**Hand-over after the visit to the egg-packing equipment dealer**

They sell to farms and small packing stations, where codes are still stamped by hand. They want a desktop inkjet printer that marks dates and codes on eggs standing in their tray. They expect to take 300 a year. It sits in the middle of their price list: cost counts, but a machine that comes back costs them more.

What it must do:
- Take the usual 30-egg tray: 300 mm square, six columns by five rows, pockets 48 to 52 mm apart, 65 to 75 mm high when full. A full tray weighs 2 kg; rate the machine for 3 kg.
- Mark 90 eggs a minute, tray changes included.
- Print 2 to 12.7 mm high at 600 dpi. Eggs in one tray differ by up to 6 mm in height. None may crack, and no fresh code may be smeared.
- Use the cartridge that they already stock: 42 ml thermal inkjet, HP 45 type, 19.2 mm wide, 95 mm tall, 52 contact pads. The operator changes it without tools.

Where it lives:
- On a packing bench, with 750 mm width, 650 mm depth and 450 mm height free for everything that moves or sticks out.
- One person moves it between benches: 18 kg at most.
- 220 V, 50 Hz, 100 W at most.
- Damp room, broken eggs, daily wiping with sanitiser. It isn't hosed.
- The operator sets messages at the machine and can stop all motion from the front.
- Their open-book sign goes on the front and must outlast the wiping.

Our side: we have machining, sheet-metal, welding and assembly shops, and regular suppliers for castings, mouldings, extrusions, printed parts, springs, plating, circuit boards and standard drive components.

---

**What the tray asks for**

Ninety eggs a minute is one tray in 20 s, loading included. Five rows at 52 mm span 208 mm; six columns at 52 mm span 260 mm. The printer must reach 30 egg tops, follow a 6 mm height difference, and keep egg white away from mains parts.

**One head, or a row of them**

Six fixed heads would mark a tray in one pass, but need six cartridges, six sets of electronics and six height settings. One head at 300 mm/s covers a 324 mm pass in 1.08 s, plus about 0.1 s to turn. Ten passes and four row steps of 0.5 s take about 14 s. The table's return takes another 208 / 150 + 0.15 = 1.5 s. That leaves 4.5 s to change trays; if that proves enough, so is one head.

**Which part moves**

A bridge travelling over a fixed tray would save bench depth. It would also carry a motor, rail and cable chain, and at 515 mm wide it needs driving at both sides or it racks. I fix the bridge and move the tray. The table is 312 x 310 mm and travels 250 mm, so it sweeps 560 mm of the 650 allowed. Two stops at the rear and two at the right locate the tray; a front notch lets a hand under it.

**Table guides and drive**

Two 10 mm hardened rods, 251 mm apart, carry four ball bushing blocks. With 5 kg of table and tray, each rod sees about 25 N. At mid-span that gives 25 x 390³ / (48 x 205,000 x 491) = 0.3 mm of sag. An 8 mm rod would sag 0.75 mm. Round rods in screwed supports also suit a folded deck better than a pair of profile rails, which want two flat, parallel seats.

Two risers pass through slots in the deck and hold the table's top 9 mm above it. The motor stands on the deck at the right, under a hood, clear of table and drips; two smooth idlers lead the belt out to it.

**The same motor on both axes**

A screw of 8 mm lead would have to turn at 2,250 rpm for 300 mm/s, where a small stepper has little torque left. A GT2 belt on 20 teeth moves 40 mm a turn, so 450 rpm is enough. One microstep is 40 / 3,200 = 0.0125 mm, against a dot pitch of 0.042 mm.

A 42 mm stepper gives 0.22 N m at speed: 0.22 / 0.00637 = 35 N. The loaded table at 1 m/s² needs 5 N plus friction, under 10 N in all. The carriage and head, about 0.85 kg, reverse in 0.1 s, at 6 m/s²: also 5 N plus friction. Belt tension is 14 N a run, so the shaft carries 28 N, at most 20 mm from the motor's face. Above 28 N of drive the idle run goes slack, which only a jam reaches. Neither axis carries weight, so neither has a brake.

**The bridge**

The beam is a 57 mm channel in 1.5 mm stainless sheet, between posts of 2 mm sheet. Under it hangs one 12 mm profile rail, 430 mm long: 357 mm of travel, a 45.4 mm block and 14 mm of stop and pad at each end. Carriage and head bend the beam by a few hundredths of a millimetre. Their overhang, about 0.5 N m, twists the open channel by some 0.4° if the rail's own stiffness is ignored. That lowers the nozzles by 0.6 mm, which the print gap absorbs.

**Following the eggs**

A motorised height axis would need a sensor and a move for every egg. Instead the head slides on a small vertical rail and hangs on two long springs, which carry about 3 N of its 4.5 N. The rest lies on a height stop, which the operator sets with a knurled nut. A dowel rests in the stop's slot and is free to rise.

The operator sets the nozzles about 4 mm over the smallest eggs. A taller egg meets the ramps of a shoe and lifts the head. It rides on two 3 mm wires, 8.5 mm either side of the middle of the 12.7 mm print band, so nothing drags over wet ink. The nozzles then stand about 3 mm clear. The table steps only while the head is beside the tray.

**Holding the cartridge**

The 52 contacts at 0.5 N push with 26 N. The holder is a milled aluminium half-box closed by a separate cheek, so the bay is cut from its open side with a short tool. Raised lands leave 0.2 mm a side for the cartridge. A latch draws it home; with the latch open, the cartridge rocks 28° forward and comes out. The latch's spring arms bend 0.8 mm over 12 mm: strain 3 x 1.8 x 0.8 / (2 x 12²) = 1.5%, or 26 MPa against printed PA12's 48. The slot's square end needs a radius.

**Wet side, dry side**

The two deck slots stay open, since the risers run in them. What falls through leaves by drains in the pan below. A splash wall bedded in silicone keeps it from the supply and boards, under which the pan has no drains. Above the wall, 31 mm stay open for the belt to cross. Housing, table and bridge are 304 stainless; the pan and the wall are galvanised.

The book sign is cut through the sloping front and closed from behind with white acrylic, so there is no print to wear off.

**Making 300 a year**

Press tools and moulds would be spread over too few pieces. Sheet parts are laser-cut and folded, with an inside radius equal to their thickness, open corners and 0.25 mm of play a side where channels nest. Clinch nuts give threads in thin sheet. Saddle, holder and cheek are milled; pillars and spring anchors are turned. The latch, the table's belt clamp and the motor hood are printed in nylon powder; the hood is smoothed by vapour, so that it wipes clean. Motors, guides, belts, chain, screen and supply are bought.

**Leads and power**

The head's lead runs through a chain on a shelf behind the beam, then down the right post behind a cover. The shelf clears the table by 81 mm. A 24 V supply feeds the boards through a 3 A fuse: 72 W, or about 80 W from the mains. A red rocker at the front of the right wall cuts that 24 V.

**Assembly and service**

The handles go on the empty housing. Rods, blocks and carrier are built on the bench and bolted under the deck, then risers, belt, motor hood and table follow. The head is tried on its own and hung on the beam; then the posts are joined to it and the bridge is bolted down. The pan, carrying the electrics, closes the base with eight screws. For service it swings open about its right edge, as the leads have slack there.

**Check against the brief**

- Rate: not shown. Printing and return take 15.5 of the 20 s; a change in 4.5 s must be timed, and the head's return passes quickened if it takes longer.
- Tray: met. 81 mm of headroom for 75 mm. At 52 mm pitch the nozzles reach 25 mm past the left column's centres, for half the code and the turn; long codes there must be tested. The turn takes 300² / (2 x 6,000) = 7.5 mm, so a 30 mm code needs 15 + 7.5 = 22.5 mm and fits. A 420 mm rail on the same middle would reach only 20 mm past them, enough for codes of 25 mm.
- Load, 3 kg: met, with 0.3 mm of rod sag and under 10 N of the drive's 28 N.
- Print height and resolution: met by the cartridge and step size; sharpness is to be tested at gaps of 3 to 8 mm, and 6 mm more at the ends of a 30 mm code on a 45 mm egg; codes that blur must be shortened. The shoe reaches 57 mm ahead of the nozzles, so a tall egg in the next row also lifts the head and widens the gap over a small one.
- Cracking and smearing: to be tested. The ramps rise only 3 to 4 mm, so the tallest eggs are met on their flanks and pushed sideways with 1 to 2 N by weight alone. The blow of the head at 300 mm/s must be worked out first, and the ramps lengthened if it is too hard.
- Cartridge: fits, and changes without tools. Pad order and pulse width must be checked against the supplier's sheets before boards are ordered.
- Space: met in width and depth, at about 680 x 560 mm. The height, about 420 of 450 mm, isn't certain: the loop of the head's lead is the highest point, with the head raised, and still needs a tie. The chain's loop comes out about 130 mm past the left side when the head is at the left, and the right handle stands out 32 mm.
- Mass: met, an estimated 14 kg against 18. Two handles on the side walls stand in line with the centre of mass, about 220 mm behind the deck's front edge. A single one on the beam would sit some 85 mm farther back, so the machine would hang nose-down and want a second hand. The table is free to slide when the machine is carried, and shifts that centre by 2 x 250 / 14 = 36 mm at most, well within the handles' 128 mm.
- Power: met, about 80 W against 100.
- Wiping: not met yet. The housing and table are stainless, and so are the guide rails, their blocks and the knurled nuts; plain steel ones cost less, but would have to be kept oiled. The table's rods and ball bushings and the head's stop pin are not stainless, and must still be kept oiled. The Y motor's seat has no gasket, and leaks there, or through the motor's open top end, would reach the mains side of the pan. So a hood, bedded in silicone on the deck, covers the motor and its lead. It is 51.5 mm high, and the head's skids pass 55.5 mm over the deck at their lowest: 4 mm clear. The motor's warmth in it must be tested. A hood for the X motor, a shield where the belt crosses the splash wall, and seals at the right-hand corners, rocker, USB socket and inlet must still be added.
- Messages: met, by the touch screen in the deck.
- Stop: not met yet. The rocker cuts all motion, but it also switches off the screen, and a rocker on the side wall isn't an emergency-stop button. A latching red mushroom button on the sloping front must take its place; the depth behind it, the way of its leads past the print board's, and a separate feed that keeps the screen on have to be worked out. The model below doesn't have the button yet, and that holds up its release.
- Sign: the cut slots can't wear off, but the acrylic behind them isn't proven; it is to be tested with the sanitiser, and replaced if it crazes.
- Life: not shown. The chain bends the head's 5 mm lead to a radius of 26 mm; moving leads usually need 35 to 50 mm. A chain with a larger bend radius must be fitted.
- Cost: not costed.

Both axes run open loop, so a jam loses position until the next homing.

design.py (build123d, millimetres) builds the pieces and their assembly, and ends with product, the parts list, where each made piece names the folder of its shop programs. Its other words: bodies: what moves as one, the first standing still; joins: how the copies of a body hold; joints: a tree, each at 0 in the pose drawn; after: joints that move first; holds_by: the pair that keeps a setting, or hand, or load; stops: copies that meet at the end of a range; loops: pins that close a linkage; couples: gears, screws, belts and cables; springs: their two ends; cables: drawn only; order: each copy with the way it comes from, and how far; show: about six seconds of the product at work; limp: a chain's hinge; in_place: wound, tied or threaded where it sits; limbs: a latch, tab or flap that bends as part of its piece; carries: the load of its use; yearly: how many are made in a year; spec: the ratings, loads, sizes and flows of such a product; turn: leaves its place by turning; drives: what moves each axis; tools: tool points with their payload. Part 1 of 4:

FILE: design.py
"""Desktop egg coding printer: a table under a fixed bridge, and one inkjet head that floats on springs."""

import math
from itertools import pairwise

from build123d import *


# ---------------------------------------------------------------- sizes
SHEET, THICK = 1.5, 2  # stainless sheet; each is bent on an inside radius of its own thickness
BEND = 2 * SHEET  # outside radius of a bend in SHEET
CORNER_GAP, NEST_PLAY = 0.25, 0.25  # between folded edges; at each side of a channel that lies in another
PRESS = 0.02  # a dowel's hole is reamed so much under it
CLEAR = {3: 3.4, 4: 4.5, 5: 5.5}  # clearance holes
SUNK_HOLE, SUNK_HEAD = 3.6, 5.6  # ISO 7046 M3
LEAD_IN, MOUTH = 0.3, 3.8  # a lead-in chamfer; the chamfered mouth of a 3 mm hole, which also clears a countersunk head
CLINCH_HOLE = 4.2  # M3
SOCKET_SUNK_HEAD = 8.96  # ISO 10642 M4

# Base
WIDTH, DEPTH, DECK = 515, 425, 78
HALF = WIDTH / 2
UNDER_DECK = DECK - SHEET
FOOT_HEIGHT, KNEE, NOSE = 8, 28, 46
SLOPE = math.atan2(DECK - KNEE, NOSE)
FEET = [(x, y) for x in (-237.5, 237.5) for y in (-30, 405)]
# Leaves of the open book: (x, distance down the slope) of the round end, the middle and the tip
LEAVES = [((110, 12.5), (65, 18.7), (16, 33.4)), ((112, 23), (65, 25), (16, 35.9)), ((112.5, 33.5), (65, 31.2), (16, 38.4)),
          ((112, 44.3), (65, 37.9), (16, 40.9)), ((109, 54.7), (65, 44.5), (16, 43.4))]
LEAF_WIDTHS = (5.2, 4.2, 1.2)
SPINE_ENDS, SPINE_HALF, SPINE_SAG = (35.5, 38.6, 41.7), 13, 3.3
BACKING = (250, 54, 2)
BACKING_DOWN = 34
SCREEN_AT, GLASS, DISPLAY = (189.5, 85), (121, 76, 6), (110, 66)
SCREEN_POSTS = [(SCREEN_AT[0] + x, SCREEN_AT[1] + y) for x in (-50, 50) for y in (-44, 44)]
OVERLAY, OVERLAY_AT = (133.5, 106, 0.25), (187.75, 84)
GROMMET_HOLE = 18
STYLUS_AT, STYLUS_LEAN, STYLUS_LENGTH = (-221.5, 262), 4, 117
LEAD_HOLES = [(242, 305), (180, 272)]  # under the right post and behind the Y motor
HEAD_LEAD, MOTOR_LEAD, SENSOR_WIRE, MAINS_WIRE, SUPPLY_WIRE = 5, 3.5, 2.8, 2.5, 2
POST_LEADS = {"head": (HEAD_LEAD, -1, -3), "X motor": (MOTOR_LEAD, 3.5, 1), "X home": (SENSOR_WIRE, 0.5, 4.5), "earth": (MAINS_WIRE, -3.5, 3)}  # in the post's grommet
INLET_AT, INLET_HOLE = (190, 52), (47.5, 27.5)  # IEC 60320 C14 with switch and fuse, in the rear wall
USB_AT, USB_HOLE = (100, 50), (22, 14)  # in the right wall
SWITCH_AT, SWITCH_HOLE, SWITCH_DEPTH, SWITCH_TABS = (30, 56), (19.2, 13), 17, (-3.5, 3.5)  # the stop, at the front of the right wall
SHELL_STUDS, PAN_STUD, POST_STUD = [(135, 66), (135, 44)], (150, 402), (-17, 50)  # earth studs
STUD, STUD_NUT, RING, RING_FAN = (4, 15), 4, (16, 0.8), 22  # two ring terminals on one stud are turned apart
PAN_SHEET, PAN_RIM, PAN_PLAY = 1.2, 18, 1
PAN_TOP = FOOT_HEIGHT + PAN_SHEET
LEDGE, LEDGE_SCREW, LEDGE_YS = 14, 9, (0, 125, 250, 375)  # the side walls turn in, and stand on the pan
DRAIN, DRAIN_PITCH, DRAIN_COUNT = (4, 40), 50, 8  # in the pan, under each slot of the deck
SPLASH_X, SPLASH_TOP, SPLASH_FOOT, SPLASH_SCREW_YS = 127, 45, 14, (-15, 190, 375)  # the wall between the table's wet room and the electrics
CLIP, CLIP_WINDOW, CLIP_WALL = (15, 26), (22, 5.5), 1.5
CLIP_YS, CLIP_Z, BACKING_CLIP_XS, BACKING_CLIP_DOWN = (250, 210), 57, (-100, 100), 25  # on the right wall, and behind the book

# Electrics on the pan
SUPPLY_AT, SUPPLY, SUPPLY_HOLES = (192, 317), (97, 129, 30), [(-16.5, -13.5), (16.5, -13.5)]  # LRS-100: M3, entered 3 deep at most
SUPPLY_STEP, SUPPLY_TERMINAL_PITCH = (14, 18), 9.5
BOARD, BOARD_CORNER, BOARD_HOLE, BOARD_POST = 1.6, 3, 3.2, 8
BASE_BOARD, BASE_BOARD_HOLES = (100, 80), [(x, y) for x in (-45, 45) for y in (-35, 35)]
MOTION_AT, PRINT_AT = (192, 160), (192, 15)
BOARD_TOP = FOOT_HEIGHT + BOARD_POST + BOARD
XH_PITCH, XH_HEIGHT, XH_MATED = 2.5, 7, 9.8  # JST XH
# Sockets: (ways, x, y) on their board
MOTION_SOCKETS = {"power": (2, -30, 34), "Y motor": (4, -2, 34), "X motor": (4, 24, 34),
                  "link": (6, -24, -34), "Y home": (3, 2, -34), "X home": (3, 24, -34)}
PRINT_SOCKETS = {"link": (6, -24, 34), "screen": (4, -2, 34), "USB": (4, 43, -8)}
PRINT_JACK_X, JACK_PEGS = 28, [(11.43, 6.3, 3.25), (15.7, 3.25, 1.6)]  # pegs and shield legs: pitch, distance behind the mouth, hole
JACK, JACK_BORE, JACK_AXIS = (16, 16.5, 11.6), (11.9, 13.5, 8.3), 5.8  # RJ45 (IEC 60603-7)
JACK_PROUD, BOOT_FROM, BOOT_TO = 1, 7, 39  # the mouth stands proud of its board; the boot's ends from there

# Drives: NEMA 17 steppers, GT2 belts on 20 teeth
MOTOR, MOTOR_LENGTH, MOTOR_CAP, MOTOR_PILOT, MOTOR_SHAFT, SHAFT_LENGTH, SHAFT_FLAT = 42.3, 48, 9, 22, 5, 24, 2
MOTOR_HOLES = [(x, y) for x in (-15.5, 15.5) for y in (-15.5, 15.5)]
MOTOR_THREAD, TIE_SEAT = 4.5, MOTOR_LENGTH - 2.6
MOTOR_PLUG_Z, MOTOR_PLUG_END = MOTOR_LENGTH - MOTOR_CAP, 30
TENSION = 3  # the motors' slots set 14 N in each run: a shaft bears 28 N at 20 from its face, and a move asks under 10 N
TEETH, BELT_PITCH, TREAD, FLANGE = 20, 2, 12.22, 16
BELT_WIDTH, BELT_BACK = 6, 0.64
BELT_DROP, HUB_RISE = 17, 7.5  # from an idler pillar's foot to the middle of the belt, and from there to a pulley's set screws
IDLER_WIDTH, IDLER_FLANGE, IDLER_RACE = 9, 18, 7
PILLAR, PILLAR_FOOT, PILLAR_NOSE, SLEEVE_BORE = (10, BELT_DROP - IDLER_WIDTH / 2), (20, 3), (6, 1), 3.2
GUARD_WIDTH, GUARD_GAP = 8, 2.5  # a finger between the X belt's runs, so far from each wheel's flange
SENSOR_EARS, SENSOR_EAR, SENSOR_LEAD = 19, 3, (3, 5.5, 6)

# Y axis
Y_CENTRE, Y_MOTOR = -46, (180, 230)
HOOD_BODY, HOOD_TAIL = (24, -24, 27), (11.5, 55)  # inside, from the Y motor's axis: half width, front, rear; half width and end of the part over its lead
HOOD_HEIGHT, HOOD_WALL, HOOD_FOOT, HOOD_RIM = 49.5, 2, 3, 10  # the head's skids pass 4 over it at their lowest
HOOD_SCREWS = [(-30, 0), (30, 0), (0, 61)]
HOOD_FEET = [(Y_MOTOR[0] + x, Y_MOTOR[1] + y) for x, y in HOOD_SCREWS]
Y_BELT_Z = UNDER_DECK - BELT_DROP
Y_IDLERS = [(113, 28), (113, 398)]
Y_DEFLECTORS = [(126, Y_MOTOR[1] + y) for y in (-19, 19)]
Y_BELT_X = Y_IDLERS[0][0] - TREAD / 2  # toothed side of the run that pulls the table
OPENING_HALF, OPENING_YS, DECK_SLOT = 100, (24, 415), 6  # the risers' slots
STRIP_SCREW_XS, STRIP_SCREW_YS = (-50, 50), (32, 407)
ROD, ROD_XS = 10, (-125.5, 125.5)  # midway between the supports' bolts
SUPPORT_YS, SUPPORT_THICK, SUPPORT_RISE, SUPPORT_BASE, SUPPORT_PITCH = (11, 415), 14, 20, 6, 32  # SK10
SUPPORT_BOLT_XS = [x + s * SUPPORT_PITCH / 2 for x in ROD_XS for s in (-1, 1)]
SUPPORT_TOP = UNDER_DECK - THICK
ROD_Z = SUPPORT_TOP - SUPPORT_RISE
MEMBER_HALF, MEMBER_YS = 148, ((4, 39), (399, 422))
BUSHING, BUSHING_RISE = (40, 35, 26), 13  # SC10UU
BUSHING_HOLES = [(x, y) for x in (-14, 14) for y in (-10.5, 10.5)]
Y_BUFFER = (18, 10)
CARRIER_Y, CARRIER_LENGTH, CARRIER_SHEET = 160, 120, 3
CARRIER_TOP = ROD_Z - BUSHING_RISE
BUSHINGS = [(x, s * (CARRIER_LENGTH - BUSHING[1]) / 2) for x in ROD_XS for s in (-1, 1)]
Y_RANGE = [end - CARRIER_Y + s * (SUPPORT_THICK / 2 + Y_BUFFER[1] + CARRIER_LENGTH / 2) for end, s in zip(SUPPORT_YS, (1, -1))]
Y_SENSOR_X, Y_SENSOR_Y, Y_SENSOR_Z = -156, 22, CARRIER_TOP - CARRIER_SHEET / 2  # x from Y_CENTRE
CLAMP_LENGTH, CLAMP_WALL, CLAMP_FOOT, CLAMP_COLUMN, CLAMP_GROOVES, GROOVE = 30, 3, (-21, 4), (-12, -6), 14, (1.2, 0.75)  # x from the belt's toothed side
CLAMP_SCREWS = [(-16, y) for y in (-9, 9)]
TABLE_TOP, TABLE_XS, TABLE_YS = 87, (-198, 114), (5, 315)
TABLE_SCREW_HALF, TABLE_SCREW_YS = 90, (-39, 0, 39)
NOTCH_DEPTH, NOTCH_MOUTH, NOTCH_BACK = 62, 131, 102
STOP_HEIGHT, STOP_LENGTH, GUIDE_LENGTH, STOP_RAKE, STOP_ROUND = 39, 84, 106, 32, 25
RISER_LENGTH, RISER_FLANGE, RISER_OUTSIDE = 92, 15, 98
RISER_HEIGHT = TABLE_TOP - SHEET - CARRIER_TOP

# Bridge
BRIDGE_Y, BRIDGE_HEIGHT = 305, 132
BEAM_TOP = DECK + BRIDGE_HEIGHT
UNDER_BEAM = BEAM_TOP - SHEET
BEAM_HALF, BEAM_FACE = 28.5, 20
POST_HALF = BEAM_HALF + NEST_PLAY + THICK
POST_FACE, GUSSET, GUSSET_WIDTH = 19, 12, 36
POST_SCREWS = [(28, 122), (8.5, 101.5)]  # (from the outer face, over the deck)
POST_TAB, POST_FOOT = 20, (9.5, POST_HALF + 8.5)
COVER_WIDTH, COVER_ZS, COVER_SCREWS = 30.5, (4.5, 80), [(8.5, 23), (8.5, 63)]
HEADROOM = 81  # under the chain's shelf; a full tray stands 75 at most
SHELF_Z, SHELF_LIP, SHELF_HALF = TABLE_TOP + HEADROOM, 7.5, 236
SHELF_DEPTH, SHELF_XS, SHELF_WAIST, SHELF_ARM = 63, (-205, 186), 23, (12, 50)  # behind the lip: under the chain, beside it, and round the posts
HANDLE_AT, HANDLE_PITCH, HANDLE_HEIGHT, HANDLE_BAR, HANDLE_ROUND = (220, 50), 128, 32, (6.4, 13), 18  # (y, z) on each side wall, in line with the centre of mass

# X axis
X_MOTOR, X_IDLER = (231, 310), (-245, 310)
X_BELT_Z = UNDER_BEAM - SHEET - BELT_DROP
MGN12 = dict(rail=(12, 8), block=(27, 45.4), height=13, lift=3, pitch=25, hole=3.5, seat=(6, 4.5), holes=(20, 20), thread=3.5)  # MGN12H
X_RAIL_MIDDLE, X_RAIL_LENGTH, X_RAIL_SCREWS = -14, 430, (-150, 0, 150)
RAIL_STOP, STOP_PAD, RAIL_STOP_SCREW = (12, 20, 12), 2, 4  # at each end of the rail
HEAD_X = 133.5
X_RANGE = [X_RAIL_MIDDLE - HEAD_X + s * ((X_RAIL_LENGTH - MGN12["block"][1]) / 2 - RAIL_STOP[0] - STOP_PAD) for s in (-1, 1)]
SADDLE_TOP = UNDER_BEAM - MGN12["height"]
SADDLE_HALF, SADDLE_YS, SADDLE_HEIGHT, SADDLE_WEB = 21, (-18, 22), 12, 2
CHANNEL_DEPTH = SADDLE_HEIGHT - SADDLE_WEB
SADDLE_SCREW_XS, SADDLE_SCREW_YS = (-16.5, 16.5), (-13.5, 18)
SADDLE_RIB = X_MOTOR[1] - BRIDGE_Y - TREAD / 2  # toothed face against the front run
SADDLE_CHANNELS = [(SADDLE_RIB - 4.4, SADDLE_RIB), (SADDLE_RIB + TREAD - 2, SADDLE_RIB + TREAD + 2.4)]
BAR, BAR_SCREW_XS, BAR_SCREW_Z = (24, 6.4, 3), (-4, 4), X_BELT_Z - 2 - SADDLE_TOP  # a straight key passes under the beam's lip
X_SENSOR_X, FLAG_REACH, FLAG_WIDTH, FLAG_BLADE = 199, 38, 7.5, 4.75

# Head: sizes from the plate's bottom edge and front face, or from the holder's
PLATE_SHEET = 3
PLATE_Y, PLATE_Z = 268, SADDLE_TOP - SADDLE_HEIGHT - PLATE_SHEET
PLATE_WIDTH, PLATE_HEIGHT, PLATE_FOOT, PLATE_KNEE = 66, 130, 50, 25
SLOT_HALF, SLOT_WIDTH, SLOT_ZS = 23, 9, (26, 120.5)
MGN9 = dict(rail=(9, 6.5), block=(20, 29), height=10, lift=2, pitch=20, hole=4, holes=(15, 10), thread=3)  # MGN9C, on the rail that is tapped M4
Z_RAIL_MIDDLE, Z_RAIL_LENGTH, Z_RAIL_SCREWS = 44, 75, (-10, 10, 30)  # screwed from behind, above the beam, so that the head comes off whole
Z_RANGE = [-10, 35]  # between the ends of the stop pin's slot; the top 10 are left for the float
HOLDER_Y, HOLDER_Z = PLATE_Y - MGN9["height"], 148
HOLDER_WIDTH, HOLDER_DEPTH, HOLDER_HEIGHT, CHEEK, BACK_WALL, HEEL, TOE = 30, 77, 120, 4.5, 7.5, 7.5, 11
BAY_HALF, BAY_CORNER = HOLDER_WIDTH / 2 - CHEEK, 3.5
CHEEK_FRONT = -39.5
CHEEK_NOSE = [(CHEEK_FRONT, 70.5, 6), (-50, 66, 6), (-70, 36, 6), (-HOLDER_DEPTH, 33, 3)]
HOLDER_SIDE = [(0, 0), (0, HOLDER_HEIGHT), (CHEEK_FRONT, HOLDER_HEIGHT, 1), *CHEEK_NOSE, (-HOLDER_DEPTH, 0)]
FRONT_WALL_YS, FRONT_WALL_Z, FRONT_HOLE = (-26, -23.5), 100, (5, 103.5, 8)
NOZZLE_BAY = (-47, -15.5)
LAND, LAND_CLEAR, LAND_ZS = 0.7, 6, (TOE + 0.5, 92)  # raised inside each cheek, clear of the board, they guide the cartridge
BEVEL, BEVEL_DEPTH, BEVEL_OUT, BEVEL_ZS = 30, 1.5, 0.4, (17, 90)  # the bay's lead-in; its flank runs on so far outside the cheek's edge
SCREW_WAY, SCREW_WAY_DEPTH = 18, 1  # in the holder's cheek, for the block's screws and their countersink
Z_BLOCK_Z, STOP_PIN, STOP_PIN_LENGTH = 64, (9, 81, 3), 24
PIN_SLOT = (Z_RANGE[1] - Z_RANGE[0] + STOP_PIN[2], STOP_PIN[2] + 0.6)
HEIGHT_STOP_WIDTH = 10
HEIGHT_STOP_FLARE = 4  # the stop is clamped as it hangs, a little askew, so each flank of its slot opens upward by so many degrees
CHEEK_SCREWS = [(-BACK_WALL / 2, 64), (-BACK_WALL / 2, 84), (-70, TOE / 2)]
SHOE_SCREWS = [(x, y) for x in (-6, 6) for y in (-11.5, -56)]
SHOE_RAMP, SHOE_WING, SHOE_RELIEF = 20, 11, 2
SHOE_LIPS = (11, 8.5)  # ramps at the front and the rear
SHOE_WINDOW, SNOUT_Z = (8, 18), 0.3
SKID, SKID_LEG, SKID_END, SKID_YS = 3, 9, 0.5, (-8.5, 8.5)  # beside the 12.7 swath; an egg that rides them stays 1 under the shoe and 3 under the nozzles
HEAD_BOARD, HEAD_BOARD_CORNER, HEAD_BOARD_Z, HEAD_BOARD_GAP, HEAD_BOARD_HOLES = (20.4, 108.5), 1, 9, 2.5, (5.5, 49, 85)
SPACER, SPACER_SPIGOT, SPACER_HOLE = (6, 3.3), (4.2, 1.4), 4.4  # soldered under the head board
CONTACTS, CONTACTS_AT = (4, 13, 2.54), 27  # the connector's solder tails: columns, rows, pitch
CARTRIDGE_WIDTH, CARTRIDGE_REAR, CARTRIDGE_FRONT, CARTRIDGE_TOP = 19.2, -16.5, -51, 95
CARTRIDGE_HEEL, CARTRIDGE_SWING = (-76, TOE), 28  # it rocks forward about this edge, by so many degrees, to come out
PIVOT, PIVOT_PIN, PIVOT_SLIP = (-29.5, 99), 3, 3.1
LATCH_WIDTH, LATCH_HUB, LATCH_LENGTH, LATCH_RISE, LATCH_PLATE, LATCH_OPEN = 19, 3, 50, 12.5, 2.5, 78
LATCH_GROOVES, LATCH_SKIRT, LATCH_PAD = (23, 46), 3, (-12, -6.5)  # from the pivot
LATCH_BAR = ((-26.5, -23.5), (-2, 2.3))
LATCH_NOSE = [(-4, -4.6), (-0.9, -3.2), (0, -1.2)]  # the skirts' lead-in, from the cartridge's top front edge
ARM_THICK, ARM_SLOT, ARM_YS, ARM_BENDS = 1.8, 1.6, (-19, -4.2), 6  # a spring arm at each side of the latch
NUB_AT, NUB_TIP, NUB_DEPTH = 7, 0.8, 0.8  # its nub drops into a dimple of the cheek, shut and open; the flanks lie at BEVEL
ANCHOR_ZS = (259, 243)
POST_LENGTH, POST_NECK, POST_NECK_AT, POST_FLANGE, POST_COLLAR = 9, 5, 5.5, 2, (7, 1.5)
ANCHOR_FLANGE, BUSH_FLANGE, BUSH_PILOT = 12, 1.5, (SLOT_WIDTH - 0.5, PLATE_SHEET - 0.5)
SPRING_PIN, SPRING_PIN_HOLE, SPRING_PIN_LENGTH, SPRING_OUT = (-25, 21), 2.95, 10, 4  # (y, z) on the holder; the hook hangs so far from the cheek
SPRING_OUTER, SPRING_WIRE, SPRING_COILS, SPRING_FREE = 7.5, 0.5, 50, 38  # they carry 3 of the head's 4.5 N; the rest lies on the height stop

# Cable chain: each link's heading, from the fixed end on the shelf to the end on the carriage
CHAIN_PITCH, CHAIN_HEIGHT, CHAIN_WIDTH, CHAIN_WALL, CHAIN_TURN = 22, 19, 25, 1.5, 55
CHAIN_Y, CHAIN_SCREW_YS, CHAIN_SCREW_OUT = 352.5, (-5.5, 5.5), 24  # the screws lie so far from the end's pin
CHAIN_LYING, CHAIN_BOW = 17, [142, 92, 42, 10]
CHAIN_SAG = [5, 2.5, 2, 2, 2, 2, 1.5, 1.5, 1, 1, 0.5, 0, 0]
CHAIN_HEADINGS = [180] * CHAIN_LYING + CHAIN_BOW + CHAIN_SAG
CHAIN_START = HEAD_X - CHAIN_SCREW_OUT - CHAIN_PITCH * sum(math.cos(math.radians(heading)) for heading in CHAIN_HEADINGS)
CHAIN_PINS = [(CHAIN_START, SHELF_Z + SHEET + CHAIN_HEIGHT / 2)]
for heading in map(math.radians, CHAIN_HEADINGS):
    CHAIN_PINS.append((CHAIN_PINS[-1][0] + CHAIN_PITCH * math.cos(heading), CHAIN_PINS[-1][1] + CHAIN_PITCH * math.sin(heading)))
BRACKET_Y, BRACKET_WIDTH = BRIDGE_Y + BEAM_HALF + 2.5, 20
BRACKET_Z, BRACKET_TOP = PLATE_Z - SHEET, CHAIN_PINS[-1][1] - CHAIN_HEIGHT / 2

# ---------------------------------------------------------------- features
RIGHT, LEFT, BACK, FRONT, UP, DOWN = (1, 0, 0), (-1, 0, 0), (0, 1, 0), (0, -1, 0), (0, 0, 1), (0, 0, -1)
CUT = Mode.SUBTRACT
STANDING = (Align.CENTER, Align.CENTER, Align.MIN)


def level(z):
    return Plane.XY.offset(z)


def wall(y):
    """A sketch plane with x and z as its axes."""
    return Plane.XZ.offset(-y)


def side(x):
    """A sketch plane with y and z as its axes."""
    return Plane.YZ.offset(x)


def aim(point, way):
    return Plane(point, z_dir=way).location


def outline(*corners, mode=Mode.ADD):
    """A polygon in the open sketch; a third number rounds that corner."""
    face = Face(Wire.make_polygon([c[:2] for c in corners]))
    for u, v, radius in (c for c in corners if len(c) == 3):
        face = face.fillet_2d(radius, [face.vertices().sort_by_distance((u, v, 0))[0]])
    add(face if face.normal_at().Z > 0 else -face, mode=mode)


def mirrored(*corners):
    """The corners of one half, then their mirror images."""
    return [*corners, *((-c[0], *c[1:]) for c in reversed(corners))]


def block(xs, ys, zs, mode=Mode.ADD):
    with Locations((min(xs), min(ys), min(zs))):
        Box(*(abs(b - a) for a, b in (xs, ys, zs)), align=Align.MIN, mode=mode)


def both(half):
    return -half, half


def disc(d, zs, mode=Mode.ADD):
    with Locations((0, 0, min(zs))):
        Cylinder(d / 2, abs(zs[1] - zs[0]), align=STANDING, mode=mode)


def turned(*profile):
    """Revolves (radius, z) corners about z."""
    with BuildSketch(Plane.XZ) as section:
        outline(*profile)
    revolve(section.sketch, Axis.Z)


def holes(points, way, d, depth, sink=0):
    with Locations(*[aim(p, way) for p in points]):
        Cylinder(d / 2, depth, align=STANDING, mode=CUT)
        if sink:
            Cone(sink / 2, d / 2, (sink - d) / 2, align=STANDING, mode=CUT)


def bend(start, end, first, second, t=SHEET, radius=None):
    """A bend in sheet about the line from start to end, between the flats whose outsides face first and second."""
    start, end, first, second, radius = Vector(start), Vector(end), Vector(first), Vector(second), radius or t
    section = Face(Wire.make_polygon([start + first * radius, end + first * radius, end + first * (radius + t), start + first * (radius + t)]))
    revolve(section, Axis(start, first.cross(second)), first.get_angle(second))


def spread(count, pitch):
    return [(k - (count - 1) / 2) * pitch for k in range(count)]


# ---------------------------------------------------------------- base
SLOPE_OUT = Vector(0, -math.sin(SLOPE), math.cos(SLOPE))
SLOPE_FACE = Plane((0, 0, DECK), x_dir=RIGHT, z_dir=SLOPE_OUT)  # its -y runs down the slope
POST_FEET = [(sx * (HALF - POST_FOOT[0]), BRIDGE_Y + sy * POST_FOOT[1]) for sx in (-1, 1) for sy in (-1, 1)]
PAN_SCREWS = [(s * (HALF - LEDGE_SCREW), y) for s in (-1, 1) for y in LEDGE_YS]


def motor_seat(x, y, z):
    """Slots for a NEMA 17 face, along which the motor tensions its belt."""
    with BuildSketch(level(z)) as slots:
        with Locations((x, y)):
            SlotCenterToCenter(TENSION, MOTOR_PILOT + 0.4)
            with Locations(*MOTOR_HOLES):
                SlotCenterToCenter(TENSION, CLEAR[3])
    extrude(slots.sketch, -SHEET, mode=CUT)


def curved_slot(points, widths):
    """A slot along the arc through three points, of a width at each, with round ends."""
    middle = Edge.make_three_point_arc(*points)
    across = [(Vector(p) - middle.arc_center).normalized() * w / 2 for p, w in zip(points, widths)]
    outer, inner = ([Vector(p) + a * s for p, a in zip(points, across)] for s in (1, -1))
    ends = [Vector(points[k]) + middle.tangent_at(k // 2) * s * widths[k] / 2 for k, s in ((0, -1), (2, 1))]
    arcs = [outer, (outer[2], ends[1], inner[2]), inner[::-1], (inner[0], ends[0], outer[0])]
    face = Face(Wire([Edge.make_three_point_arc(*arc) for arc in arcs]))
    add(face if face.normal_at().Z > 0 else -face)


def make_shell():
    """Deck, sloping front, rear wall and sides with their ledges from one blank, with open corners."""
    flat, wide, fold_z, fold_y = HALF - BEND, HALF - SHEET - CORNER_GAP, DECK - BEND, DEPTH - BEND
    brow, chin = BEND * math.tan(SLOPE / 2), BEND * math.tan((math.pi / 2 - SLOPE) / 2)
    slope_end = math.hypot(NOSE, DECK - KNEE) - chin
    heel, ledge_ys = PAN_TOP + BEND, (SHEET + 2 * CORNER_GAP - NOSE, DEPTH - SHEET - 2 * CORNER_GAP)
    with BuildPart() as shell:
        block(both(flat), (brow, fold_y), (UNDER_DECK, DECK))
        bend((-flat, brow, fold_z), (flat, brow, fold_z), UP, SLOPE_OUT)
        with BuildSketch(SLOPE_FACE):
            outline(*mirrored((flat, -brow), (wide, -brow - BEND), (wide, -slope_end)))
            for s in (-1, 1):
                for leaf in LEAVES:
                    with BuildSketch(mode=CUT):
                        curved_slot([(s * x, -down) for x, down in leaf], LEAF_WIDTHS)
            for down in SPINE_ENDS:
                with BuildSketch(mode=CUT):
                    curved_slot([(-SPINE_HALF, -down), (0, -down - SPINE_SAG), (SPINE_HALF, -down)], [LEAF_WIDTHS[2]] * 3)
        extrude(amount=-SHEET)
        bend((-wide, BEND - NOSE, KNEE - chin), (wide, BEND - NOSE, KNEE - chin), SLOPE_OUT, FRONT)
        block(both(wide), (-NOSE, SHEET - NOSE), (FOOT_HEIGHT, KNEE - chin))
        bend((-flat, fold_y, fold_z), (flat, fold_y, fold_z), UP, BACK)
        block(both(wide), (DEPTH - SHEET, DEPTH), (FOOT_HEIGHT, fold_z))
        for s in (-1, 1):
            bend((s * flat, brow, fold_z), (s * flat, fold_y, fold_z), UP, (s, 0, 0))
            with BuildSketch(side(s * HALF)):
                outline((-BEND / math.tan(SLOPE), fold_z), (DEPTH, fold_z), (DEPTH, heel, 1), (-NOSE, heel, 1), (-NOSE, KNEE, BEND))
            extrude(amount=-s * SHEET)
            bend(*((s * flat, y, heel) for y in ledge_ys), (s, 0, 0), DOWN)
            block((s * flat, s * (HALF - LEDGE)), ledge_ys, (PAN_TOP, PAN_TOP + SHEET))
            holes([(s * HALF, HANDLE_AT[0] + y, HANDLE_AT[1]) for y in both(HANDLE_PITCH / 2)], (-s, 0, 0), CLEAR[4], SHEET)
        holes([(*p, PAN_TOP) for p in PAN_SCREWS], UP, CLINCH_HOLE, SHEET)
        with BuildSketch(level(DECK)):
            with Locations((Y_CENTRE, sum(OPENING_YS) / 2)):
                RectangleRounded(2 * OPENING_HALF, OPENING_YS[1] - OPENING_YS[0], 2)
            with Locations(SCREEN_AT):
                RectangleRounded(GLASS[0] + 0.6, GLASS[1] + 0.6, 0.5)
        extrude(amount=-SHEET, mode=CUT)
        motor_seat(*Y_MOTOR, DECK)
        holes([(*p, DECK) for p in (STYLUS_AT, *LEAD_HOLES)], DOWN, GROMMET_HOLE, SHEET)
        holes([(*p, DECK) for p in POST_FEET + SCREEN_POSTS + HOOD_FEET], DOWN, CLINCH_HOLE, SHEET)
        holes([(Y_CENTRE + x, y, DECK) for x in SUPPORT_BOLT_XS for y in SUPPORT_YS], DOWN, CLEAR[5], SHEET)
        holes([(*p, DECK) for p in Y_IDLERS + Y_DEFLECTORS], DOWN, SUNK_HOLE, SHEET, SUNK_HEAD)
        with BuildSketch(wall(DEPTH)):
            with Locations(INLET_AT):
                RectangleRounded(*INLET_HOLE, 1)
        extrude(amount=SHEET, mode=CUT)
        holes([(x, DEPTH, z) for x, z in SHELL_STUDS], FRONT, STUD[0], SHEET)
        with BuildSketch(side(HALF)):
            with Locations(USB_AT):
                RectangleRounded(*USB_HOLE, 1)
            with Locations(SWITCH_AT):
                RectangleRounded(*SWITCH_HOLE, 0.5)
        extrude(amount=-SHEET, mode=CUT)
    return shell.part


PAN_YS = (SHEET + PAN_PLAY - NOSE, DEPTH - SHEET - PAN_PLAY)
PAN_FLAT_YS = (PAN_YS[0] + 2 * PAN_SHEET, PAN_YS[1] - 2 * PAN_SHEET)
SPLASH_SCREWS = [(SPLASH_X + LEDGE_SCREW, y) for y in SPLASH_SCREW_YS]
BOARD_POSTS = [(at[0] + x, at[1] + y) for at in (MOTION_AT, PRINT_AT) for x, y in BASE_BOARD_HOLES]
SUPPLY_SCREWS = [(SUPPLY_AT[0] + x, SUPPLY_AT[1] + y) for x, y in SUPPLY_HOLES]


def make_pan():
    """The bottom cover, which carries the electrics and the feet. It is shut under the electrics, and drains under the table."""
    t, rim_xs = PAN_SHEET, both(HALF - LEDGE - PAN_PLAY)
    with BuildPart() as pan:
        block(both(HALF - SHEET), PAN_FLAT_YS, (0, t))
        for s, y, y_out in zip((-1, 1), PAN_FLAT_YS, PAN_YS):
            bend(*((x, y, 2 * t) for x in rim_xs), DOWN, (0, s, 0), t)
            block(rim_xs, (y_out, y_out - s * t), (2 * t, PAN_RIM))
        holes([(*p, 0) for p in FEET + BOARD_POSTS], UP, CLINCH_HOLE, t)
        holes([(*p, 0) for p in SUPPLY_SCREWS + SPLASH_SCREWS], UP, CLEAR[3], t)
        holes([(*PAN_STUD, 0)], UP, STUD[0], t)
        with BuildSketch():
            with Locations(*PAN_SCREWS):
                SlotCenterToCenter(2 * PAN_PLAY, CLEAR[3])
            with Locations((Y_CENTRE, sum(OPENING_YS) / 2 - DRAIN_PITCH / 4)), GridLocations(2 * OPENING_HALF - DECK_SLOT, DRAIN_PITCH, 2, DRAIN_COUNT):
                SlotOverall(DRAIN[1], DRAIN[0], rotation=90)
        extrude(amount=t, mode=CUT)
    return pan.part


def make_splash_wall():
    """An angle from rim to rim of the pan, bedded in silicone: what runs through the deck's slots stays on its left."""
    t, (front, rear), high = PAN_SHEET, PAN_FLAT_YS, SPLASH_TOP - PAN_TOP
    with BuildPart() as splash:
        block((2 * t, SPLASH_FOOT), PAN_FLAT_YS, (0, t))
        bend((2 * t, front, 2 * t), (2 * t, rear, 2 * t), DOWN, LEFT, t)
        with BuildSketch(side(0)):
            outline((front, 2 * t), (rear, 2 * t), (rear, high, 3), (front + (SPLASH_TOP - KNEE) / math.tan(SLOPE), high, 3), (front, KNEE - PAN_TOP, 3))
        extrude(amount=t)
        holes([(LEDGE_SCREW, y, 0) for y in SPLASH_SCREW_YS], UP, CLINCH_HOLE, t)
    return splash.part


def make_backing():
    """Elastic tape holds it behind the book's slots, and shuts them."""
    with BuildPart() as backing:
        with BuildSketch():
            RectangleRounded(*BACKING[:2], 3)
        extrude(amount=BACKING[2])
    return backing.part


def make_overlay():
    with BuildPart() as overlay:
        with BuildSketch():
            RectangleRounded(*OVERLAY[:2], 1.5)
            with Locations(Vector(SCREEN_AT) - Vector(OVERLAY_AT)):
                RectangleRounded(*DISPLAY, 1, mode=CUT)
        extrude(amount=OVERLAY[2])
    return overlay.part


def make_centre_strip():
    """Closes the deck's opening, but for a slot at each side."""
    with BuildPart() as strip:
        with BuildSketch():
            with Locations((0, sum(OPENING_YS) / 2)):
                RectangleRounded(2 * (OPENING_HALF - DECK_SLOT), OPENING_YS[1] - OPENING_YS[0] - 2 * CORNER_GAP, 1)
        extrude(amount=-SHEET)
        holes([(x, y, 0) for x in STRIP_SCREW_XS for y in STRIP_SCREW_YS], DOWN, SUNK_HOLE, SHEET, SUNK_HEAD)
    return strip.part


def member_holes(end):
    holes([(x, SUPPORT_YS[end], 0) for x in SUPPORT_BOLT_XS], DOWN, CLEAR[5], THICK)
    holes([(x, STRIP_SCREW_YS[end], 0) for x in STRIP_SCREW_XS], DOWN, CLINCH_HOLE, THICK)


def make_front_member():
    """Lies between deck and shaft supports; it carries the centre strip, and the Y home sensor on its leg."""
    (y0, y1), fold, sensor_z = MEMBER_YS[0], Y_SENSOR_X + THICK, Y_SENSOR_Z - UNDER_DECK
    with BuildPart() as member:
        with BuildSketch():
            outline((fold, y0), (MEMBER_HALF, y0, 3), (MEMBER_HALF, y1, 3), (fold, y1))
        extrude(amount=-THICK)
        bend((fold, y0, -2 * THICK), (fold, y1, -2 * THICK), UP, LEFT, THICK)
        with BuildSketch(side(Y_SENSOR_X)):
            outline((y0, -2 * THICK), (y1, -2 * THICK), (y1, sensor_z - 8, 3), (y0, sensor_z - 8, 3))
        extrude(amount=-THICK)
        member_holes(0)
        holes([(Y_SENSOR_X, Y_SENSOR_Y + y, sensor_z) for y in both(SENSOR_EARS / 2)], LEFT, CLEAR[3], THICK)
    return member.part


def make_rear_member():
    y0, y1 = MEMBER_YS[1]
    with BuildPart() as member:
        with BuildSketch():
            outline(*mirrored((MEMBER_HALF, y0, 3), (MEMBER_HALF, y1, 3)))
        extrude(amount=-THICK)
        member_holes(1)
    return member.part


# ---------------------------------------------------------------- table
RISER_SCREWS = [(x, y) for x in both(TABLE_SCREW_HALF) for y in TABLE_SCREW_YS]


def make_carrier():
    """Joins the four bushing blocks; its tongue trips the home sensor."""
    t, half, left, right = CARRIER_SHEET, CARRIER_LENGTH / 2, Y_SENSOR_X + 7.5, ROD_XS[1] + BUSHING[0] / 2 + 1.5
    with BuildPart() as carrier:
        with BuildSketch():
            outline((left, -half - 12, 1), (left + 7, -half - 12, 1), (left + 7, -half, 1), (right, -half, 3), (right, half, 3), (left, half, 3))
            with GridLocations(80, 0, 2, 1):
                RectangleRounded(64, 80, 8, mode=CUT)
        extrude(amount=-t)
        holes([(x + u, y + v, 0) for x, y in BUSHINGS for u, v in BUSHING_HOLES], DOWN, CLEAR[5], t)
        holes([(*p, 0) for p in RISER_SCREWS], DOWN, CLEAR[3], t)
        holes([(Y_BELT_X - Y_CENTRE + x, y, 0) for x, y in CLAMP_SCREWS], DOWN, CLINCH_HOLE, t)
    return carrier.part


def make_belt_clamp():
    """The Y belt's two ends (GT2) are pushed edgewise into its toothed slot, seven teeth each, with no tool."""
    (heel, foot), (back, front), half = CLAMP_FOOT, CLAMP_COLUMN, CLAMP_LENGTH / 2
    mouth, roof = (Y_BELT_Z - CARRIER_TOP + z for z in both(BELT_WIDTH / 2))
    with BuildPart() as clamp:
        with BuildSketch(wall(0)):
            outline((heel, 0), (front, 0), (front, mouth - CLAMP_WALL), (front + CLAMP_WALL, mouth), (CLAMP_WALL, mouth), (CLAMP_WALL, roof + CLAMP_WALL, 1),
                    (back, roof + CLAMP_WALL, 3), (back, foot, 1), (heel, foot, 1))
            outline((-BELT_BACK - LEAD_IN, mouth), (LEAD_IN, mouth), (0, mouth + 2 * LEAD_IN), (0, roof), (-BELT_BACK, roof), (-BELT_BACK, mouth + 2 * LEAD_IN), mode=CUT)
        extrude(amount=half, both=True)
        holes([(GROOVE[1] - GROOVE[0] / 2, y, mouth) for y in spread(CLAMP_GROOVES, BELT_PITCH)], UP, GROOVE[0], BELT_WIDTH)
        holes([(*p, 0) for p in CLAMP_SCREWS], UP, CLEAR[3], foot)
    return clamp.part


def make_riser():
    """A channel that stands on the carrier and reaches up through a slot of the deck."""
    half, r = RISER_LENGTH / 2, 2 * THICK
    with BuildPart() as riser:
        block((-THICK, 0), both(half), (r, RISER_HEIGHT - r))
        for z, s in ((0, -1), (RISER_HEIGHT, 1)):
            bend((-r, -half, z - s * r), (-r, half, z - s * r), RIGHT, (0, 0, s), THICK)
            with BuildSketch(level(z)):
                outline((-r, -half), (-r, half), (-RISER_FLANGE, half, 2), (-RISER_FLANGE, -half, 2))
            extrude(amount=-s * THICK)
            holes([(TABLE_SCREW_HALF - RISER_OUTSIDE, y, z) for y in TABLE_SCREW_YS], (0, 0, -s), CLINCH_HOLE, THICK)
    return riser.part


def tray_stop(square, foot):
    """A stop's outline: square at one end, raked and rounded toward its foot."""
    rake = math.copysign((STOP_HEIGHT - SHEET) * math.tan(math.radians(STOP_RAKE)), square - foot)
    outline((square, SHEET), (foot, SHEET), (foot + rake, STOP_HEIGHT, STOP_ROUND), (square, STOP_HEIGHT, 2))


def make_table():
    """The tray lies against two stops at the rear and two at the right; the notch lets a hand under it."""
    (left, right), (front, rear) = ([v - o for v in vs] for vs, o in ((TABLE_XS, Y_CENTRE), (TABLE_YS, CARRIER_Y)))
    fold_x, fold_y, middle = right - BEND, rear - BEND, (left + right) / 2
    with BuildPart() as table:
        with BuildSketch():
            outline((left, front, 3), (middle - NOTCH_MOUTH / 2, front, 5), (middle - NOTCH_BACK / 2, front + NOTCH_DEPTH, 5),
                    (middle + NOTCH_BACK / 2, front + NOTCH_DEPTH, 5), (middle + NOTCH_MOUTH / 2, front, 5),
                    (fold_x, front), (fold_x, fold_y), (left, fold_y))
        extrude(amount=-SHEET)
        for square, foot in ((left, left + STOP_LENGTH), (fold_x, right - STOP_LENGTH)):
            bend((square, fold_y, SHEET), (foot, fold_y, SHEET), DOWN, BACK)
            with BuildSketch(wall(rear)):
                tray_stop(square if square == left else right - SHEET - CORNER_GAP, foot)
            extrude(amount=SHEET)
        for square, foot in ((front, front + GUIDE_LENGTH), (fold_y, rear - GUIDE_LENGTH)):
            bend((fold_x, square, SHEET), (fold_x, foot, SHEET), DOWN, RIGHT)
            with BuildSketch(side(right)):
                tray_stop(square if square == front else rear, foot)
            extrude(amount=-SHEET)
        holes([(*p, 0) for p in RISER_SCREWS], DOWN, SUNK_HOLE, SHEET, SUNK_HEAD)
    return table.part


def make_motor_hood():
    """Covers the Y motor and its lead's grommet; its rim is bedded in silicone on the deck."""
    (half, front, rear), (neck, end) = HOOD_BODY, HOOD_TAIL
    with BuildPart() as hood:
        for out, high, mode in ((HOOD_RIM, HOOD_FOOT, Mode.ADD), (HOOD_WALL, HOOD_HEIGHT + HOOD_WALL, Mode.ADD), (0, HOOD_HEIGHT, CUT)):
            with BuildSketch():
                outline(*mirrored((half + out, front - out, 3), (half + out, rear + out, 3), (neck + out, rear + out), (neck + out, end + out, 3)))
            extrude(amount=high, mode=mode)
        holes([(*p, HOOD_FOOT) for p in HOOD_SCREWS], DOWN, CLEAR[3], HOOD_FOOT)
    return hood.part


def make_idler_pillar():
    """Its wide foot spreads the belt's pull over the sheet; its nose bears on the idler's inner ring."""
    d, length = PILLAR
    with BuildPart() as pillar:
        disc(PILLAR_FOOT[0], (0, PILLAR_FOOT[1]))
        disc(d, (0, length - PILLAR_NOSE[1]))
        disc(PILLAR_NOSE[0], (0, length))
        disc(SLEEVE_BORE, (0, length), CUT)
    return pillar.part


# ---------------------------------------------------------------- bridge
def post(cover_screws=(), studs=()):
    """A channel with gussets at the top and a tab at the foot of each flange; x runs inward from its outer face."""
    t, r, half, top, knee = THICK, 2 * THICK, POST_HALF, BRIDGE_HEIGHT - SHEET, BRIDGE_HEIGHT - BEAM_FACE
    with BuildPart() as channel:
        block((0, t), both(half - r), (0, top))
        for s in (-1, 1):
            bend((r, s * (half - r), r), (r, s * (half - r), top), LEFT, (0, s, 0), t)
            with BuildSketch(wall(s * half)):
                outline((r, r), (POST_FACE, r), (POST_FACE, knee - GUSSET), (POST_FACE + GUSSET, knee), (GUSSET_WIDTH, knee, 2), (GUSSET_WIDTH, top, 2), (r, top))
            extrude(amount=s * t)
            bend((r, s * (half + t), r), (POST_FACE, s * (half + t), r), (0, -s, 0), DOWN, t)
            with BuildSketch():
                root, tip = s * (half + t), s * (half + POST_TAB)
                outline((r, root), (POST_FACE, root), (POST_FACE, tip, 2.5), (1, tip, 2.5), (1, root + s * r))
            extrude(amount=t)
            holes([(POST_FOOT[0], s * POST_FOOT[1], 0)], UP, CLEAR[3], t)
            holes([(x, s * half, z) for x, z in POST_SCREWS], (0, -s, 0), SUNK_HOLE, t, SUNK_HEAD)
        for x, z in cover_screws:
            holes([(x, half, z)], FRONT, CLINCH_HOLE, t)
        for y, z in studs:
            holes([(0, y, z)], RIGHT, STUD[0], t)
    return channel.part


def make_left_post():
    return post()


def make_right_post():
    return post(COVER_SCREWS, [POST_STUD])


def make_beam():
    """A channel, open downward, whose flanges end in legs behind the posts' gussets."""
    end, fold = HALF - 2 * THICK + CORNER_GAP, BEAM_HALF - BEND
    screws = [(s * (HALF - x), z - BRIDGE_HEIGHT) for x, z in POST_SCREWS for s in (-1, 1)]
    leg_x, leg_z = HALF - POST_FACE + 3, POST_SCREWS[1][1] - BRIDGE_HEIGHT - 7
    with BuildPart() as beam:
        block(both(HALF), both(fold), (-SHEET, 0))
        for s in (-1, 1):
            bend((-end, s * fold, -BEND), (end, s * fold, -BEND), UP, (0, s, 0))
            with BuildSketch(wall(s * BEAM_HALF)):
                outline(*mirrored((end, -BEND), (end, leg_z, 2), (leg_x, leg_z, 2), (leg_x, -BEAM_FACE - GUSSET), (leg_x - GUSSET, -BEAM_FACE)))
            extrude(amount=s * SHEET)
            holes([(x, s * BEAM_HALF, z) for x, z in screws], (0, -s, 0), CLINCH_HOLE, SHEET)
        motor_seat(X_MOTOR[0], X_MOTOR[1] - BRIDGE_Y, 0)
        holes([(X_IDLER[0], X_IDLER[1] - BRIDGE_Y, 0)], DOWN, SUNK_HOLE, SHEET, SUNK_HEAD)
        holes([(X_RAIL_MIDDLE + x, 0, 0) for x in X_RAIL_SCREWS], DOWN, CLEAR[3], SHEET)
        holes([(X_SENSOR_X + x, BEAM_HALF, SADDLE_TOP + SHEET / 2 - BEAM_TOP) for x in both(SENSOR_EARS / 2)], FRONT, CLEAR[3], SHEET)
    return beam.part


def nip_finger(face):
    """Hangs between the X belt's runs from a flange under z = 0; its outside lies at x = face."""
    half = GUARD_WIDTH / 2
    bend((face - BEND, -half, -BEND), (face - BEND, half, -BEND), UP, RIGHT)
    with BuildSketch(side(face)) as finger:
        outline(*mirrored((half, -BEND), (half, X_BELT_Z - BELT_WIDTH / 2 - UNDER_BEAM, 2)))
    extrude(finger.sketch, -SHEET)


def make_pulley_guard():
    """Keeps fingers from the nip; it lies under two of the motor's screws, and moves with the motor."""
    face, (x, y), ear = -FLANGE / 2 - GUARD_GAP, MOTOR_HOLES[1], 3.5
    with BuildPart() as guard:
        with BuildSketch():
            outline((x - 4, -y - ear, 2), (x + ear, -y - ear, 2), (x + ear, ear - y, 1), (face - BEND, ear - y),
                    (face - BEND, y - ear), (x + ear, y - ear, 1), (x + ear, y + ear, 2), (x - 4, y + ear, 2))
        extrude(amount=-SHEET)
        nip_finger(face)
        holes([(*p, 0) for p in MOTOR_HOLES[:2]], DOWN, CLEAR[3], SHEET)
    return guard.part


def make_idler_guard():
    """The same at the X idler: its pillar clamps it, and the post's web keeps it from turning."""
    with BuildPart() as guard:
        with BuildSketch():
            RectangleRounded(PILLAR_FOOT[0], PILLAR_FOOT[0], 1)
        extrude(amount=-SHEET)
        nip_finger(IDLER_FLANGE / 2 + GUARD_GAP + SHEET)
        holes([(0, 0, 0)], DOWN, CLEAR[3], SHEET)
    return guard.part


def make_cable_cover():
    """Closes the right post round the leads; x runs outward to the post's outer face."""
    half, fold_x, (z0, z1) = POST_HALF + NEST_PLAY + SHEET, BEND - COVER_WIDTH, COVER_ZS
    with BuildPart() as cover:
        block((-COVER_WIDTH, SHEET - COVER_WIDTH), both(half - BEND), COVER_ZS)
        for s in (-1, 1):
            bend((fold_x, s * (half - BEND), z0), (fold_x, s * (half - BEND), z1), LEFT, (0, s, 0))
            with BuildSketch(wall(s * half)):
                outline((fold_x, z0), (0, z0, 1), (0, z1, 1), (fold_x, z1))
            extrude(amount=s * SHEET)
        holes([(-x, -half, z) for x, z in COVER_SCREWS], BACK, SUNK_HOLE, SHEET, SUNK_HEAD)
    return cover.part


CHAIN_FOOT_X = CHAIN_PINS[1][0] + CHAIN_SCREW_OUT


def make_chain_shelf():
    """An angle with its lip under the beam, on which the chain's lower run lies; its ears reach round the posts to their lower rear screws."""
    end, ear, fold, arm = HALF - 1, SHELF_HALF + BEND, POST_HALF + BEND, SHELF_HALF - SHELF_ARM[0]
    screw_x, screw_z = HALF - POST_SCREWS[1][0], DECK + POST_SCREWS[1][1] - SHELF_Z
    with BuildPart() as shelf:
        with BuildSketch():
            outline(*mirrored((SHELF_HALF, BEND), (SHELF_HALF, fold + SHEET, 1), (ear, fold + SHEET, 1), (ear, fold), (end, fold),
                              (end, SHELF_ARM[1], 3), (arm, SHELF_ARM[1], 3), (arm, SHELF_WAIST, 3)))
            outline((SHELF_XS[0], BEND), (SHELF_XS[1], BEND), (SHELF_XS[1], SHELF_DEPTH, 3), (SHELF_XS[0], SHELF_DEPTH, 3))
        extrude(amount=SHEET)
        bend((-SHELF_HALF, BEND, BEND), (SHELF_HALF, BEND, BEND), DOWN, FRONT)
        block(both(SHELF_HALF), (0, SHEET), (BEND, SHELF_LIP))
        for s in (-1, 1):
            bend((s * ear, fold, BEND), (s * end, fold, BEND), DOWN, FRONT)
            with BuildSketch(wall(POST_HALF)):
                outline((s * ear, BEND), (s * end, BEND), (s * end, screw_z + 6, 3), (s * ear, screw_z + 6, 3))
            extrude(amount=-SHEET)
        holes([(x, POST_HALF, screw_z) for x in both(screw_x)], BACK, CLEAR[3], SHEET)
        holes([(CHAIN_FOOT_X, CHAIN_Y - BRIDGE_Y + y, 0) for y in CHAIN_SCREW_YS], UP, CLINCH_HOLE, SHEET)
    return shelf.part


# ---------------------------------------------------------------- carriage
def grid(pitches):
    return [(u, v) for u in both(pitches[0] / 2) for v in both(pitches[1] / 2)]


SADDLE_SCREWS = [(x, y) for y in SADDLE_SCREW_YS for x in SADDLE_SCREW_XS]
SADDLE_GROOVES = [(x, SADDLE_RIB + GROOVE[1] - GROOVE[0] / 2) for x in spread(12, BELT_PITCH)]
SADDLE_COUNTERBORE = 6.2


def make_saddle():
    """Hangs under the MGN12H block. The belt's ends are gripped in the front channel, and its other run passes through the rear one."""
    bottom = -SADDLE_HEIGHT
    with BuildPart() as saddle:
        with BuildSketch():
            outline(*mirrored((SADDLE_HALF, SADDLE_YS[0], 2), (SADDLE_HALF, SADDLE_YS[1], 2)))
        extrude(amount=bottom)
        holes([(*p, bottom) for p in SADDLE_GROOVES], UP, GROOVE[0], CHANNEL_DEPTH)
        for ys in SADDLE_CHANNELS:
            block(both(SADDLE_HALF), ys, (bottom, bottom + CHANNEL_DEPTH), CUT)
        holes([(*p, bottom) for p in grid(MGN12["holes"])], UP, SADDLE_COUNTERBORE, CHANNEL_DEPTH)
        holes([(*p, -SADDLE_WEB) for p in grid(MGN12["holes"])], UP, CLEAR[3], SADDLE_WEB, SUNK_HEAD)
        holes([(*p, bottom) for p in SADDLE_SCREWS], UP, 3, SADDLE_HEIGHT, MOUTH)
        holes([(x, SADDLE_YS[0], BAR_SCREW_Z) for x in BAR_SCREW_XS], BACK, 3, SADDLE_CHANNELS[0][0] - SADDLE_YS[0], MOUTH)
    return saddle.part


def make_pressure_bar():
    with BuildPart() as bar:
        with BuildSketch():
            RectangleRounded(*BAR[:2], 1)
        extrude(amount=BAR[2])
    return bar.part


def make_home_flag():
    half = FLAG_WIDTH / 2
    with BuildPart() as flag:
        with BuildSketch():
            outline((-SADDLE_HALF, -half, 2), (FLAG_REACH, -half, 1), (FLAG_REACH, FLAG_BLADE - half, 1), (SADDLE_HALF, FLAG_BLADE - half, 1),
                    (SADDLE_HALF, half, 1), (-SADDLE_HALF, half, 2))
        extrude(amount=SHEET)
        holes([(x, 0, 0) for x in SADDLE_SCREW_XS], UP, CLEAR[3], SHEET)
    return flag.part

def make_head_plate():
    """Its foot passes under the beam's lip to the saddle; the long slots take the springs' anchors, the short one the head's stop pin."""
    t, r, half, foot, behind = PLATE_SHEET, 2 * PLATE_SHEET, PLATE_WIDTH / 2, PLATE_FOOT / 2, BRIDGE_Y - PLATE_Y
    with BuildPart() as plate:
        with BuildSketch(wall(0)):
            outline(*mirrored((foot, r), (half, PLATE_KNEE, 10), (half, PLATE_HEIGHT, 5)))
            with Locations(*[(x, sum(SLOT_ZS) / 2) for x in both(SLOT_HALF)]):
                SlotCenterToCenter(SLOT_ZS[1] - SLOT_ZS[0], SLOT_WIDTH, rotation=90, mode=CUT)
            with Locations((STOP_PIN[0], HOLDER_Z + STOP_PIN[1] - PLATE_Z + sum(Z_RANGE) / 2)):
                SlotOverall(*PIN_SLOT, rotation=90, mode=CUT)
        extrude(amount=-t)
        bend((-foot, r, r), (foot, r, r), FRONT, DOWN, t)
        with BuildSketch():
            outline(*mirrored((foot, r), (foot, behind + SADDLE_YS[1], 3)))
        extrude(amount=t)
        holes([(x, behind + y, 0) for x, y in SADDLE_SCREWS], UP, CLEAR[3], t)
        holes([(0, t, Z_RAIL_MIDDLE + z) for z in Z_RAIL_SCREWS], FRONT, CLEAR[4], t, SOCKET_SUNK_HEAD)
    return plate.part


def make_chain_bracket():
    """Reaches from under the saddle up behind the beam to the chain's moving end."""
    half, web, top = BRACKET_WIDTH / 2, BRACKET_Y - BRIDGE_Y, BRACKET_TOP - BRACKET_Z
    screw_y, chain_y = SADDLE_SCREW_YS[1], CHAIN_Y - BRIDGE_Y
    with BuildPart() as bracket:
        with BuildSketch():
            outline(*mirrored((SADDLE_HALF + 1, screw_y - 6, 3), (SADDLE_HALF + 1, screw_y + 6, 3), (half, screw_y + 6, 2), (half, web - SHEET)))
        extrude(amount=SHEET)
        bend((-half, web - SHEET, BEND), (half, web - SHEET, BEND), DOWN, BACK)
        block(both(half), (web, web + SHEET), (BEND, top - BEND))
        bend((-half, web + BEND, top - BEND), (half, web + BEND, top - BEND), FRONT, UP)
        with BuildSketch(level(top)):
            outline(*mirrored((half, web + BEND), (half, chain_y + CHAIN_WIDTH / 2, 3)))
        extrude(amount=-SHEET)
        holes([(x, screw_y, 0) for x in SADDLE_SCREW_XS], UP, CLEAR[3], SHEET)
        holes([(0, chain_y + y, top) for y in CHAIN_SCREW_YS], DOWN, CLINCH_HOLE, SHEET)
    return bracket.part


def make_spring_post():
    """The knurled nut draws it against the plate; the spring hangs on its neck."""
    with BuildPart() as spring_post:
        disc(ANCHOR_FLANGE, (0, POST_FLANGE))
        disc(POST_NECK, (0, POST_LENGTH))
        disc(POST_COLLAR[0], (POST_LENGTH - POST_COLLAR[1], POST_LENGTH))
        disc(SLEEVE_BORE, (0, POST_LENGTH), CUT)
    return spring_post.part


def make_slot_bush():
    """Runs in the slot from behind, and carries the anchor's screw."""
    with BuildPart() as bush:
        disc(ANCHOR_FLANGE, (-BUSH_FLANGE, 0))
        disc(BUSH_PILOT[0], (0, BUSH_PILOT[1]))
        chamfer(bush.edges().sort_by(Axis.Z)[-1], LEAD_IN)
        disc(3, (-BUSH_FLANGE, PLATE_SHEET), CUT)
    return bush.part


def make_height_stop():
    """Screwed to the right anchor's bush, behind the plate. The head's pin rests in the bottom of its slot, and is free to rise."""
    half, (length, width) = HEIGHT_STOP_WIDTH / 2, PIN_SLOT
    x, bottom = STOP_PIN[0] - SLOT_HALF, HOLDER_Z + STOP_PIN[1] - STOP_PIN[2] / 2 - ANCHOR_ZS[1]
    seat, top = bottom + width / 2, bottom + length
    flare = (top - seat) * math.tan(math.radians(HEIGHT_STOP_FLARE))
    with BuildPart() as stop:
        with BuildSketch():
            outline((x - half, bottom - 4, 3), (x + half + flare, bottom - 4, 3), (x + half + flare, -half, 2), (half, -half, 4), (half, half, 4), (x + half + flare, half, 2),
                    (x + half + flare, top + 3, 3), (x - half - flare, top + 3, 3))
            outline((x - width / 2, seat), (x + width / 2, seat), (x + width / 2 + flare, top, width / 2), (x - width / 2 - flare, top, width / 2), mode=CUT)
            with Locations((x, seat)):
                Circle(width / 2, mode=CUT)
        extrude(amount=-PLATE_SHEET)
        holes([(0, 0, -PLATE_SHEET)], UP, CLEAR[3], PLATE_SHEET, SUNK_HEAD)
    return stop.part


SPRING_TOPS = [Vector(HEAD_X + x, PLATE_Y - POST_NECK_AT, z) for x, z in zip(both(SLOT_HALF), ANCHOR_ZS)]
SPRING_FEET = [Vector(HEAD_X + x, HOLDER_Y + SPRING_PIN[0], HOLDER_Z + SPRING_PIN[1]) for x in both(HOLDER_WIDTH / 2 + SPRING_OUT)]
SPRING_LENGTHS = [round((top - foot).length, 1) for top, foot in zip(SPRING_TOPS, SPRING_FEET)]


def spring(length):
    with BuildPart() as coil:
        disc(SPRING_OUTER, (0, length))
        disc(SPRING_OUTER - 2 * SPRING_WIRE, (0, length), CUT)
    return coil.part


def make_left_spring():
    return spring(SPRING_LENGTHS[0])


def make_right_spring():
    return spring(SPRING_LENGTHS[1])


# ---------------------------------------------------------------- head
HEAD_BOARD_Y = -BACK_WALL - HEAD_BOARD_GAP
HEAD_BOARD_FACE = HEAD_BOARD_Y - BOARD
Z_BLOCK_SCREWS = [(x, Z_BLOCK_Z + z) for x, z in grid(MGN9["holes"])]
HOLDER_WALLS = [  # what stands between the cheeks: back wall with heel and cap, toe, front wall
    [(0, 0), (0, HOLDER_HEIGHT), (HEAD_BOARD_FACE + 0.2, HOLDER_HEIGHT), (HEAD_BOARD_FACE + 0.2, HOLDER_HEIGHT - 2),
     (-BACK_WALL, HOLDER_HEIGHT - 2, BAY_CORNER), (-BACK_WALL, HEEL, BAY_CORNER), (NOZZLE_BAY[1], HEEL), (NOZZLE_BAY[1], 0)],
    [(NOZZLE_BAY[0], 0), (NOZZLE_BAY[0], TOE), (-HOLDER_DEPTH, TOE), (-HOLDER_DEPTH, 0)],
    [(FRONT_WALL_YS[0], FRONT_WALL_Z), (FRONT_WALL_YS[1], FRONT_WALL_Z), (FRONT_WALL_YS[1], HOLDER_HEIGHT), (FRONT_WALL_YS[0], HOLDER_HEIGHT)]]
CHEEK_THREAD, CHEEK_CORE = 8, (2.5, 9.5)
BEVEL_RUN = 1 / math.tan(math.radians(BEVEL))
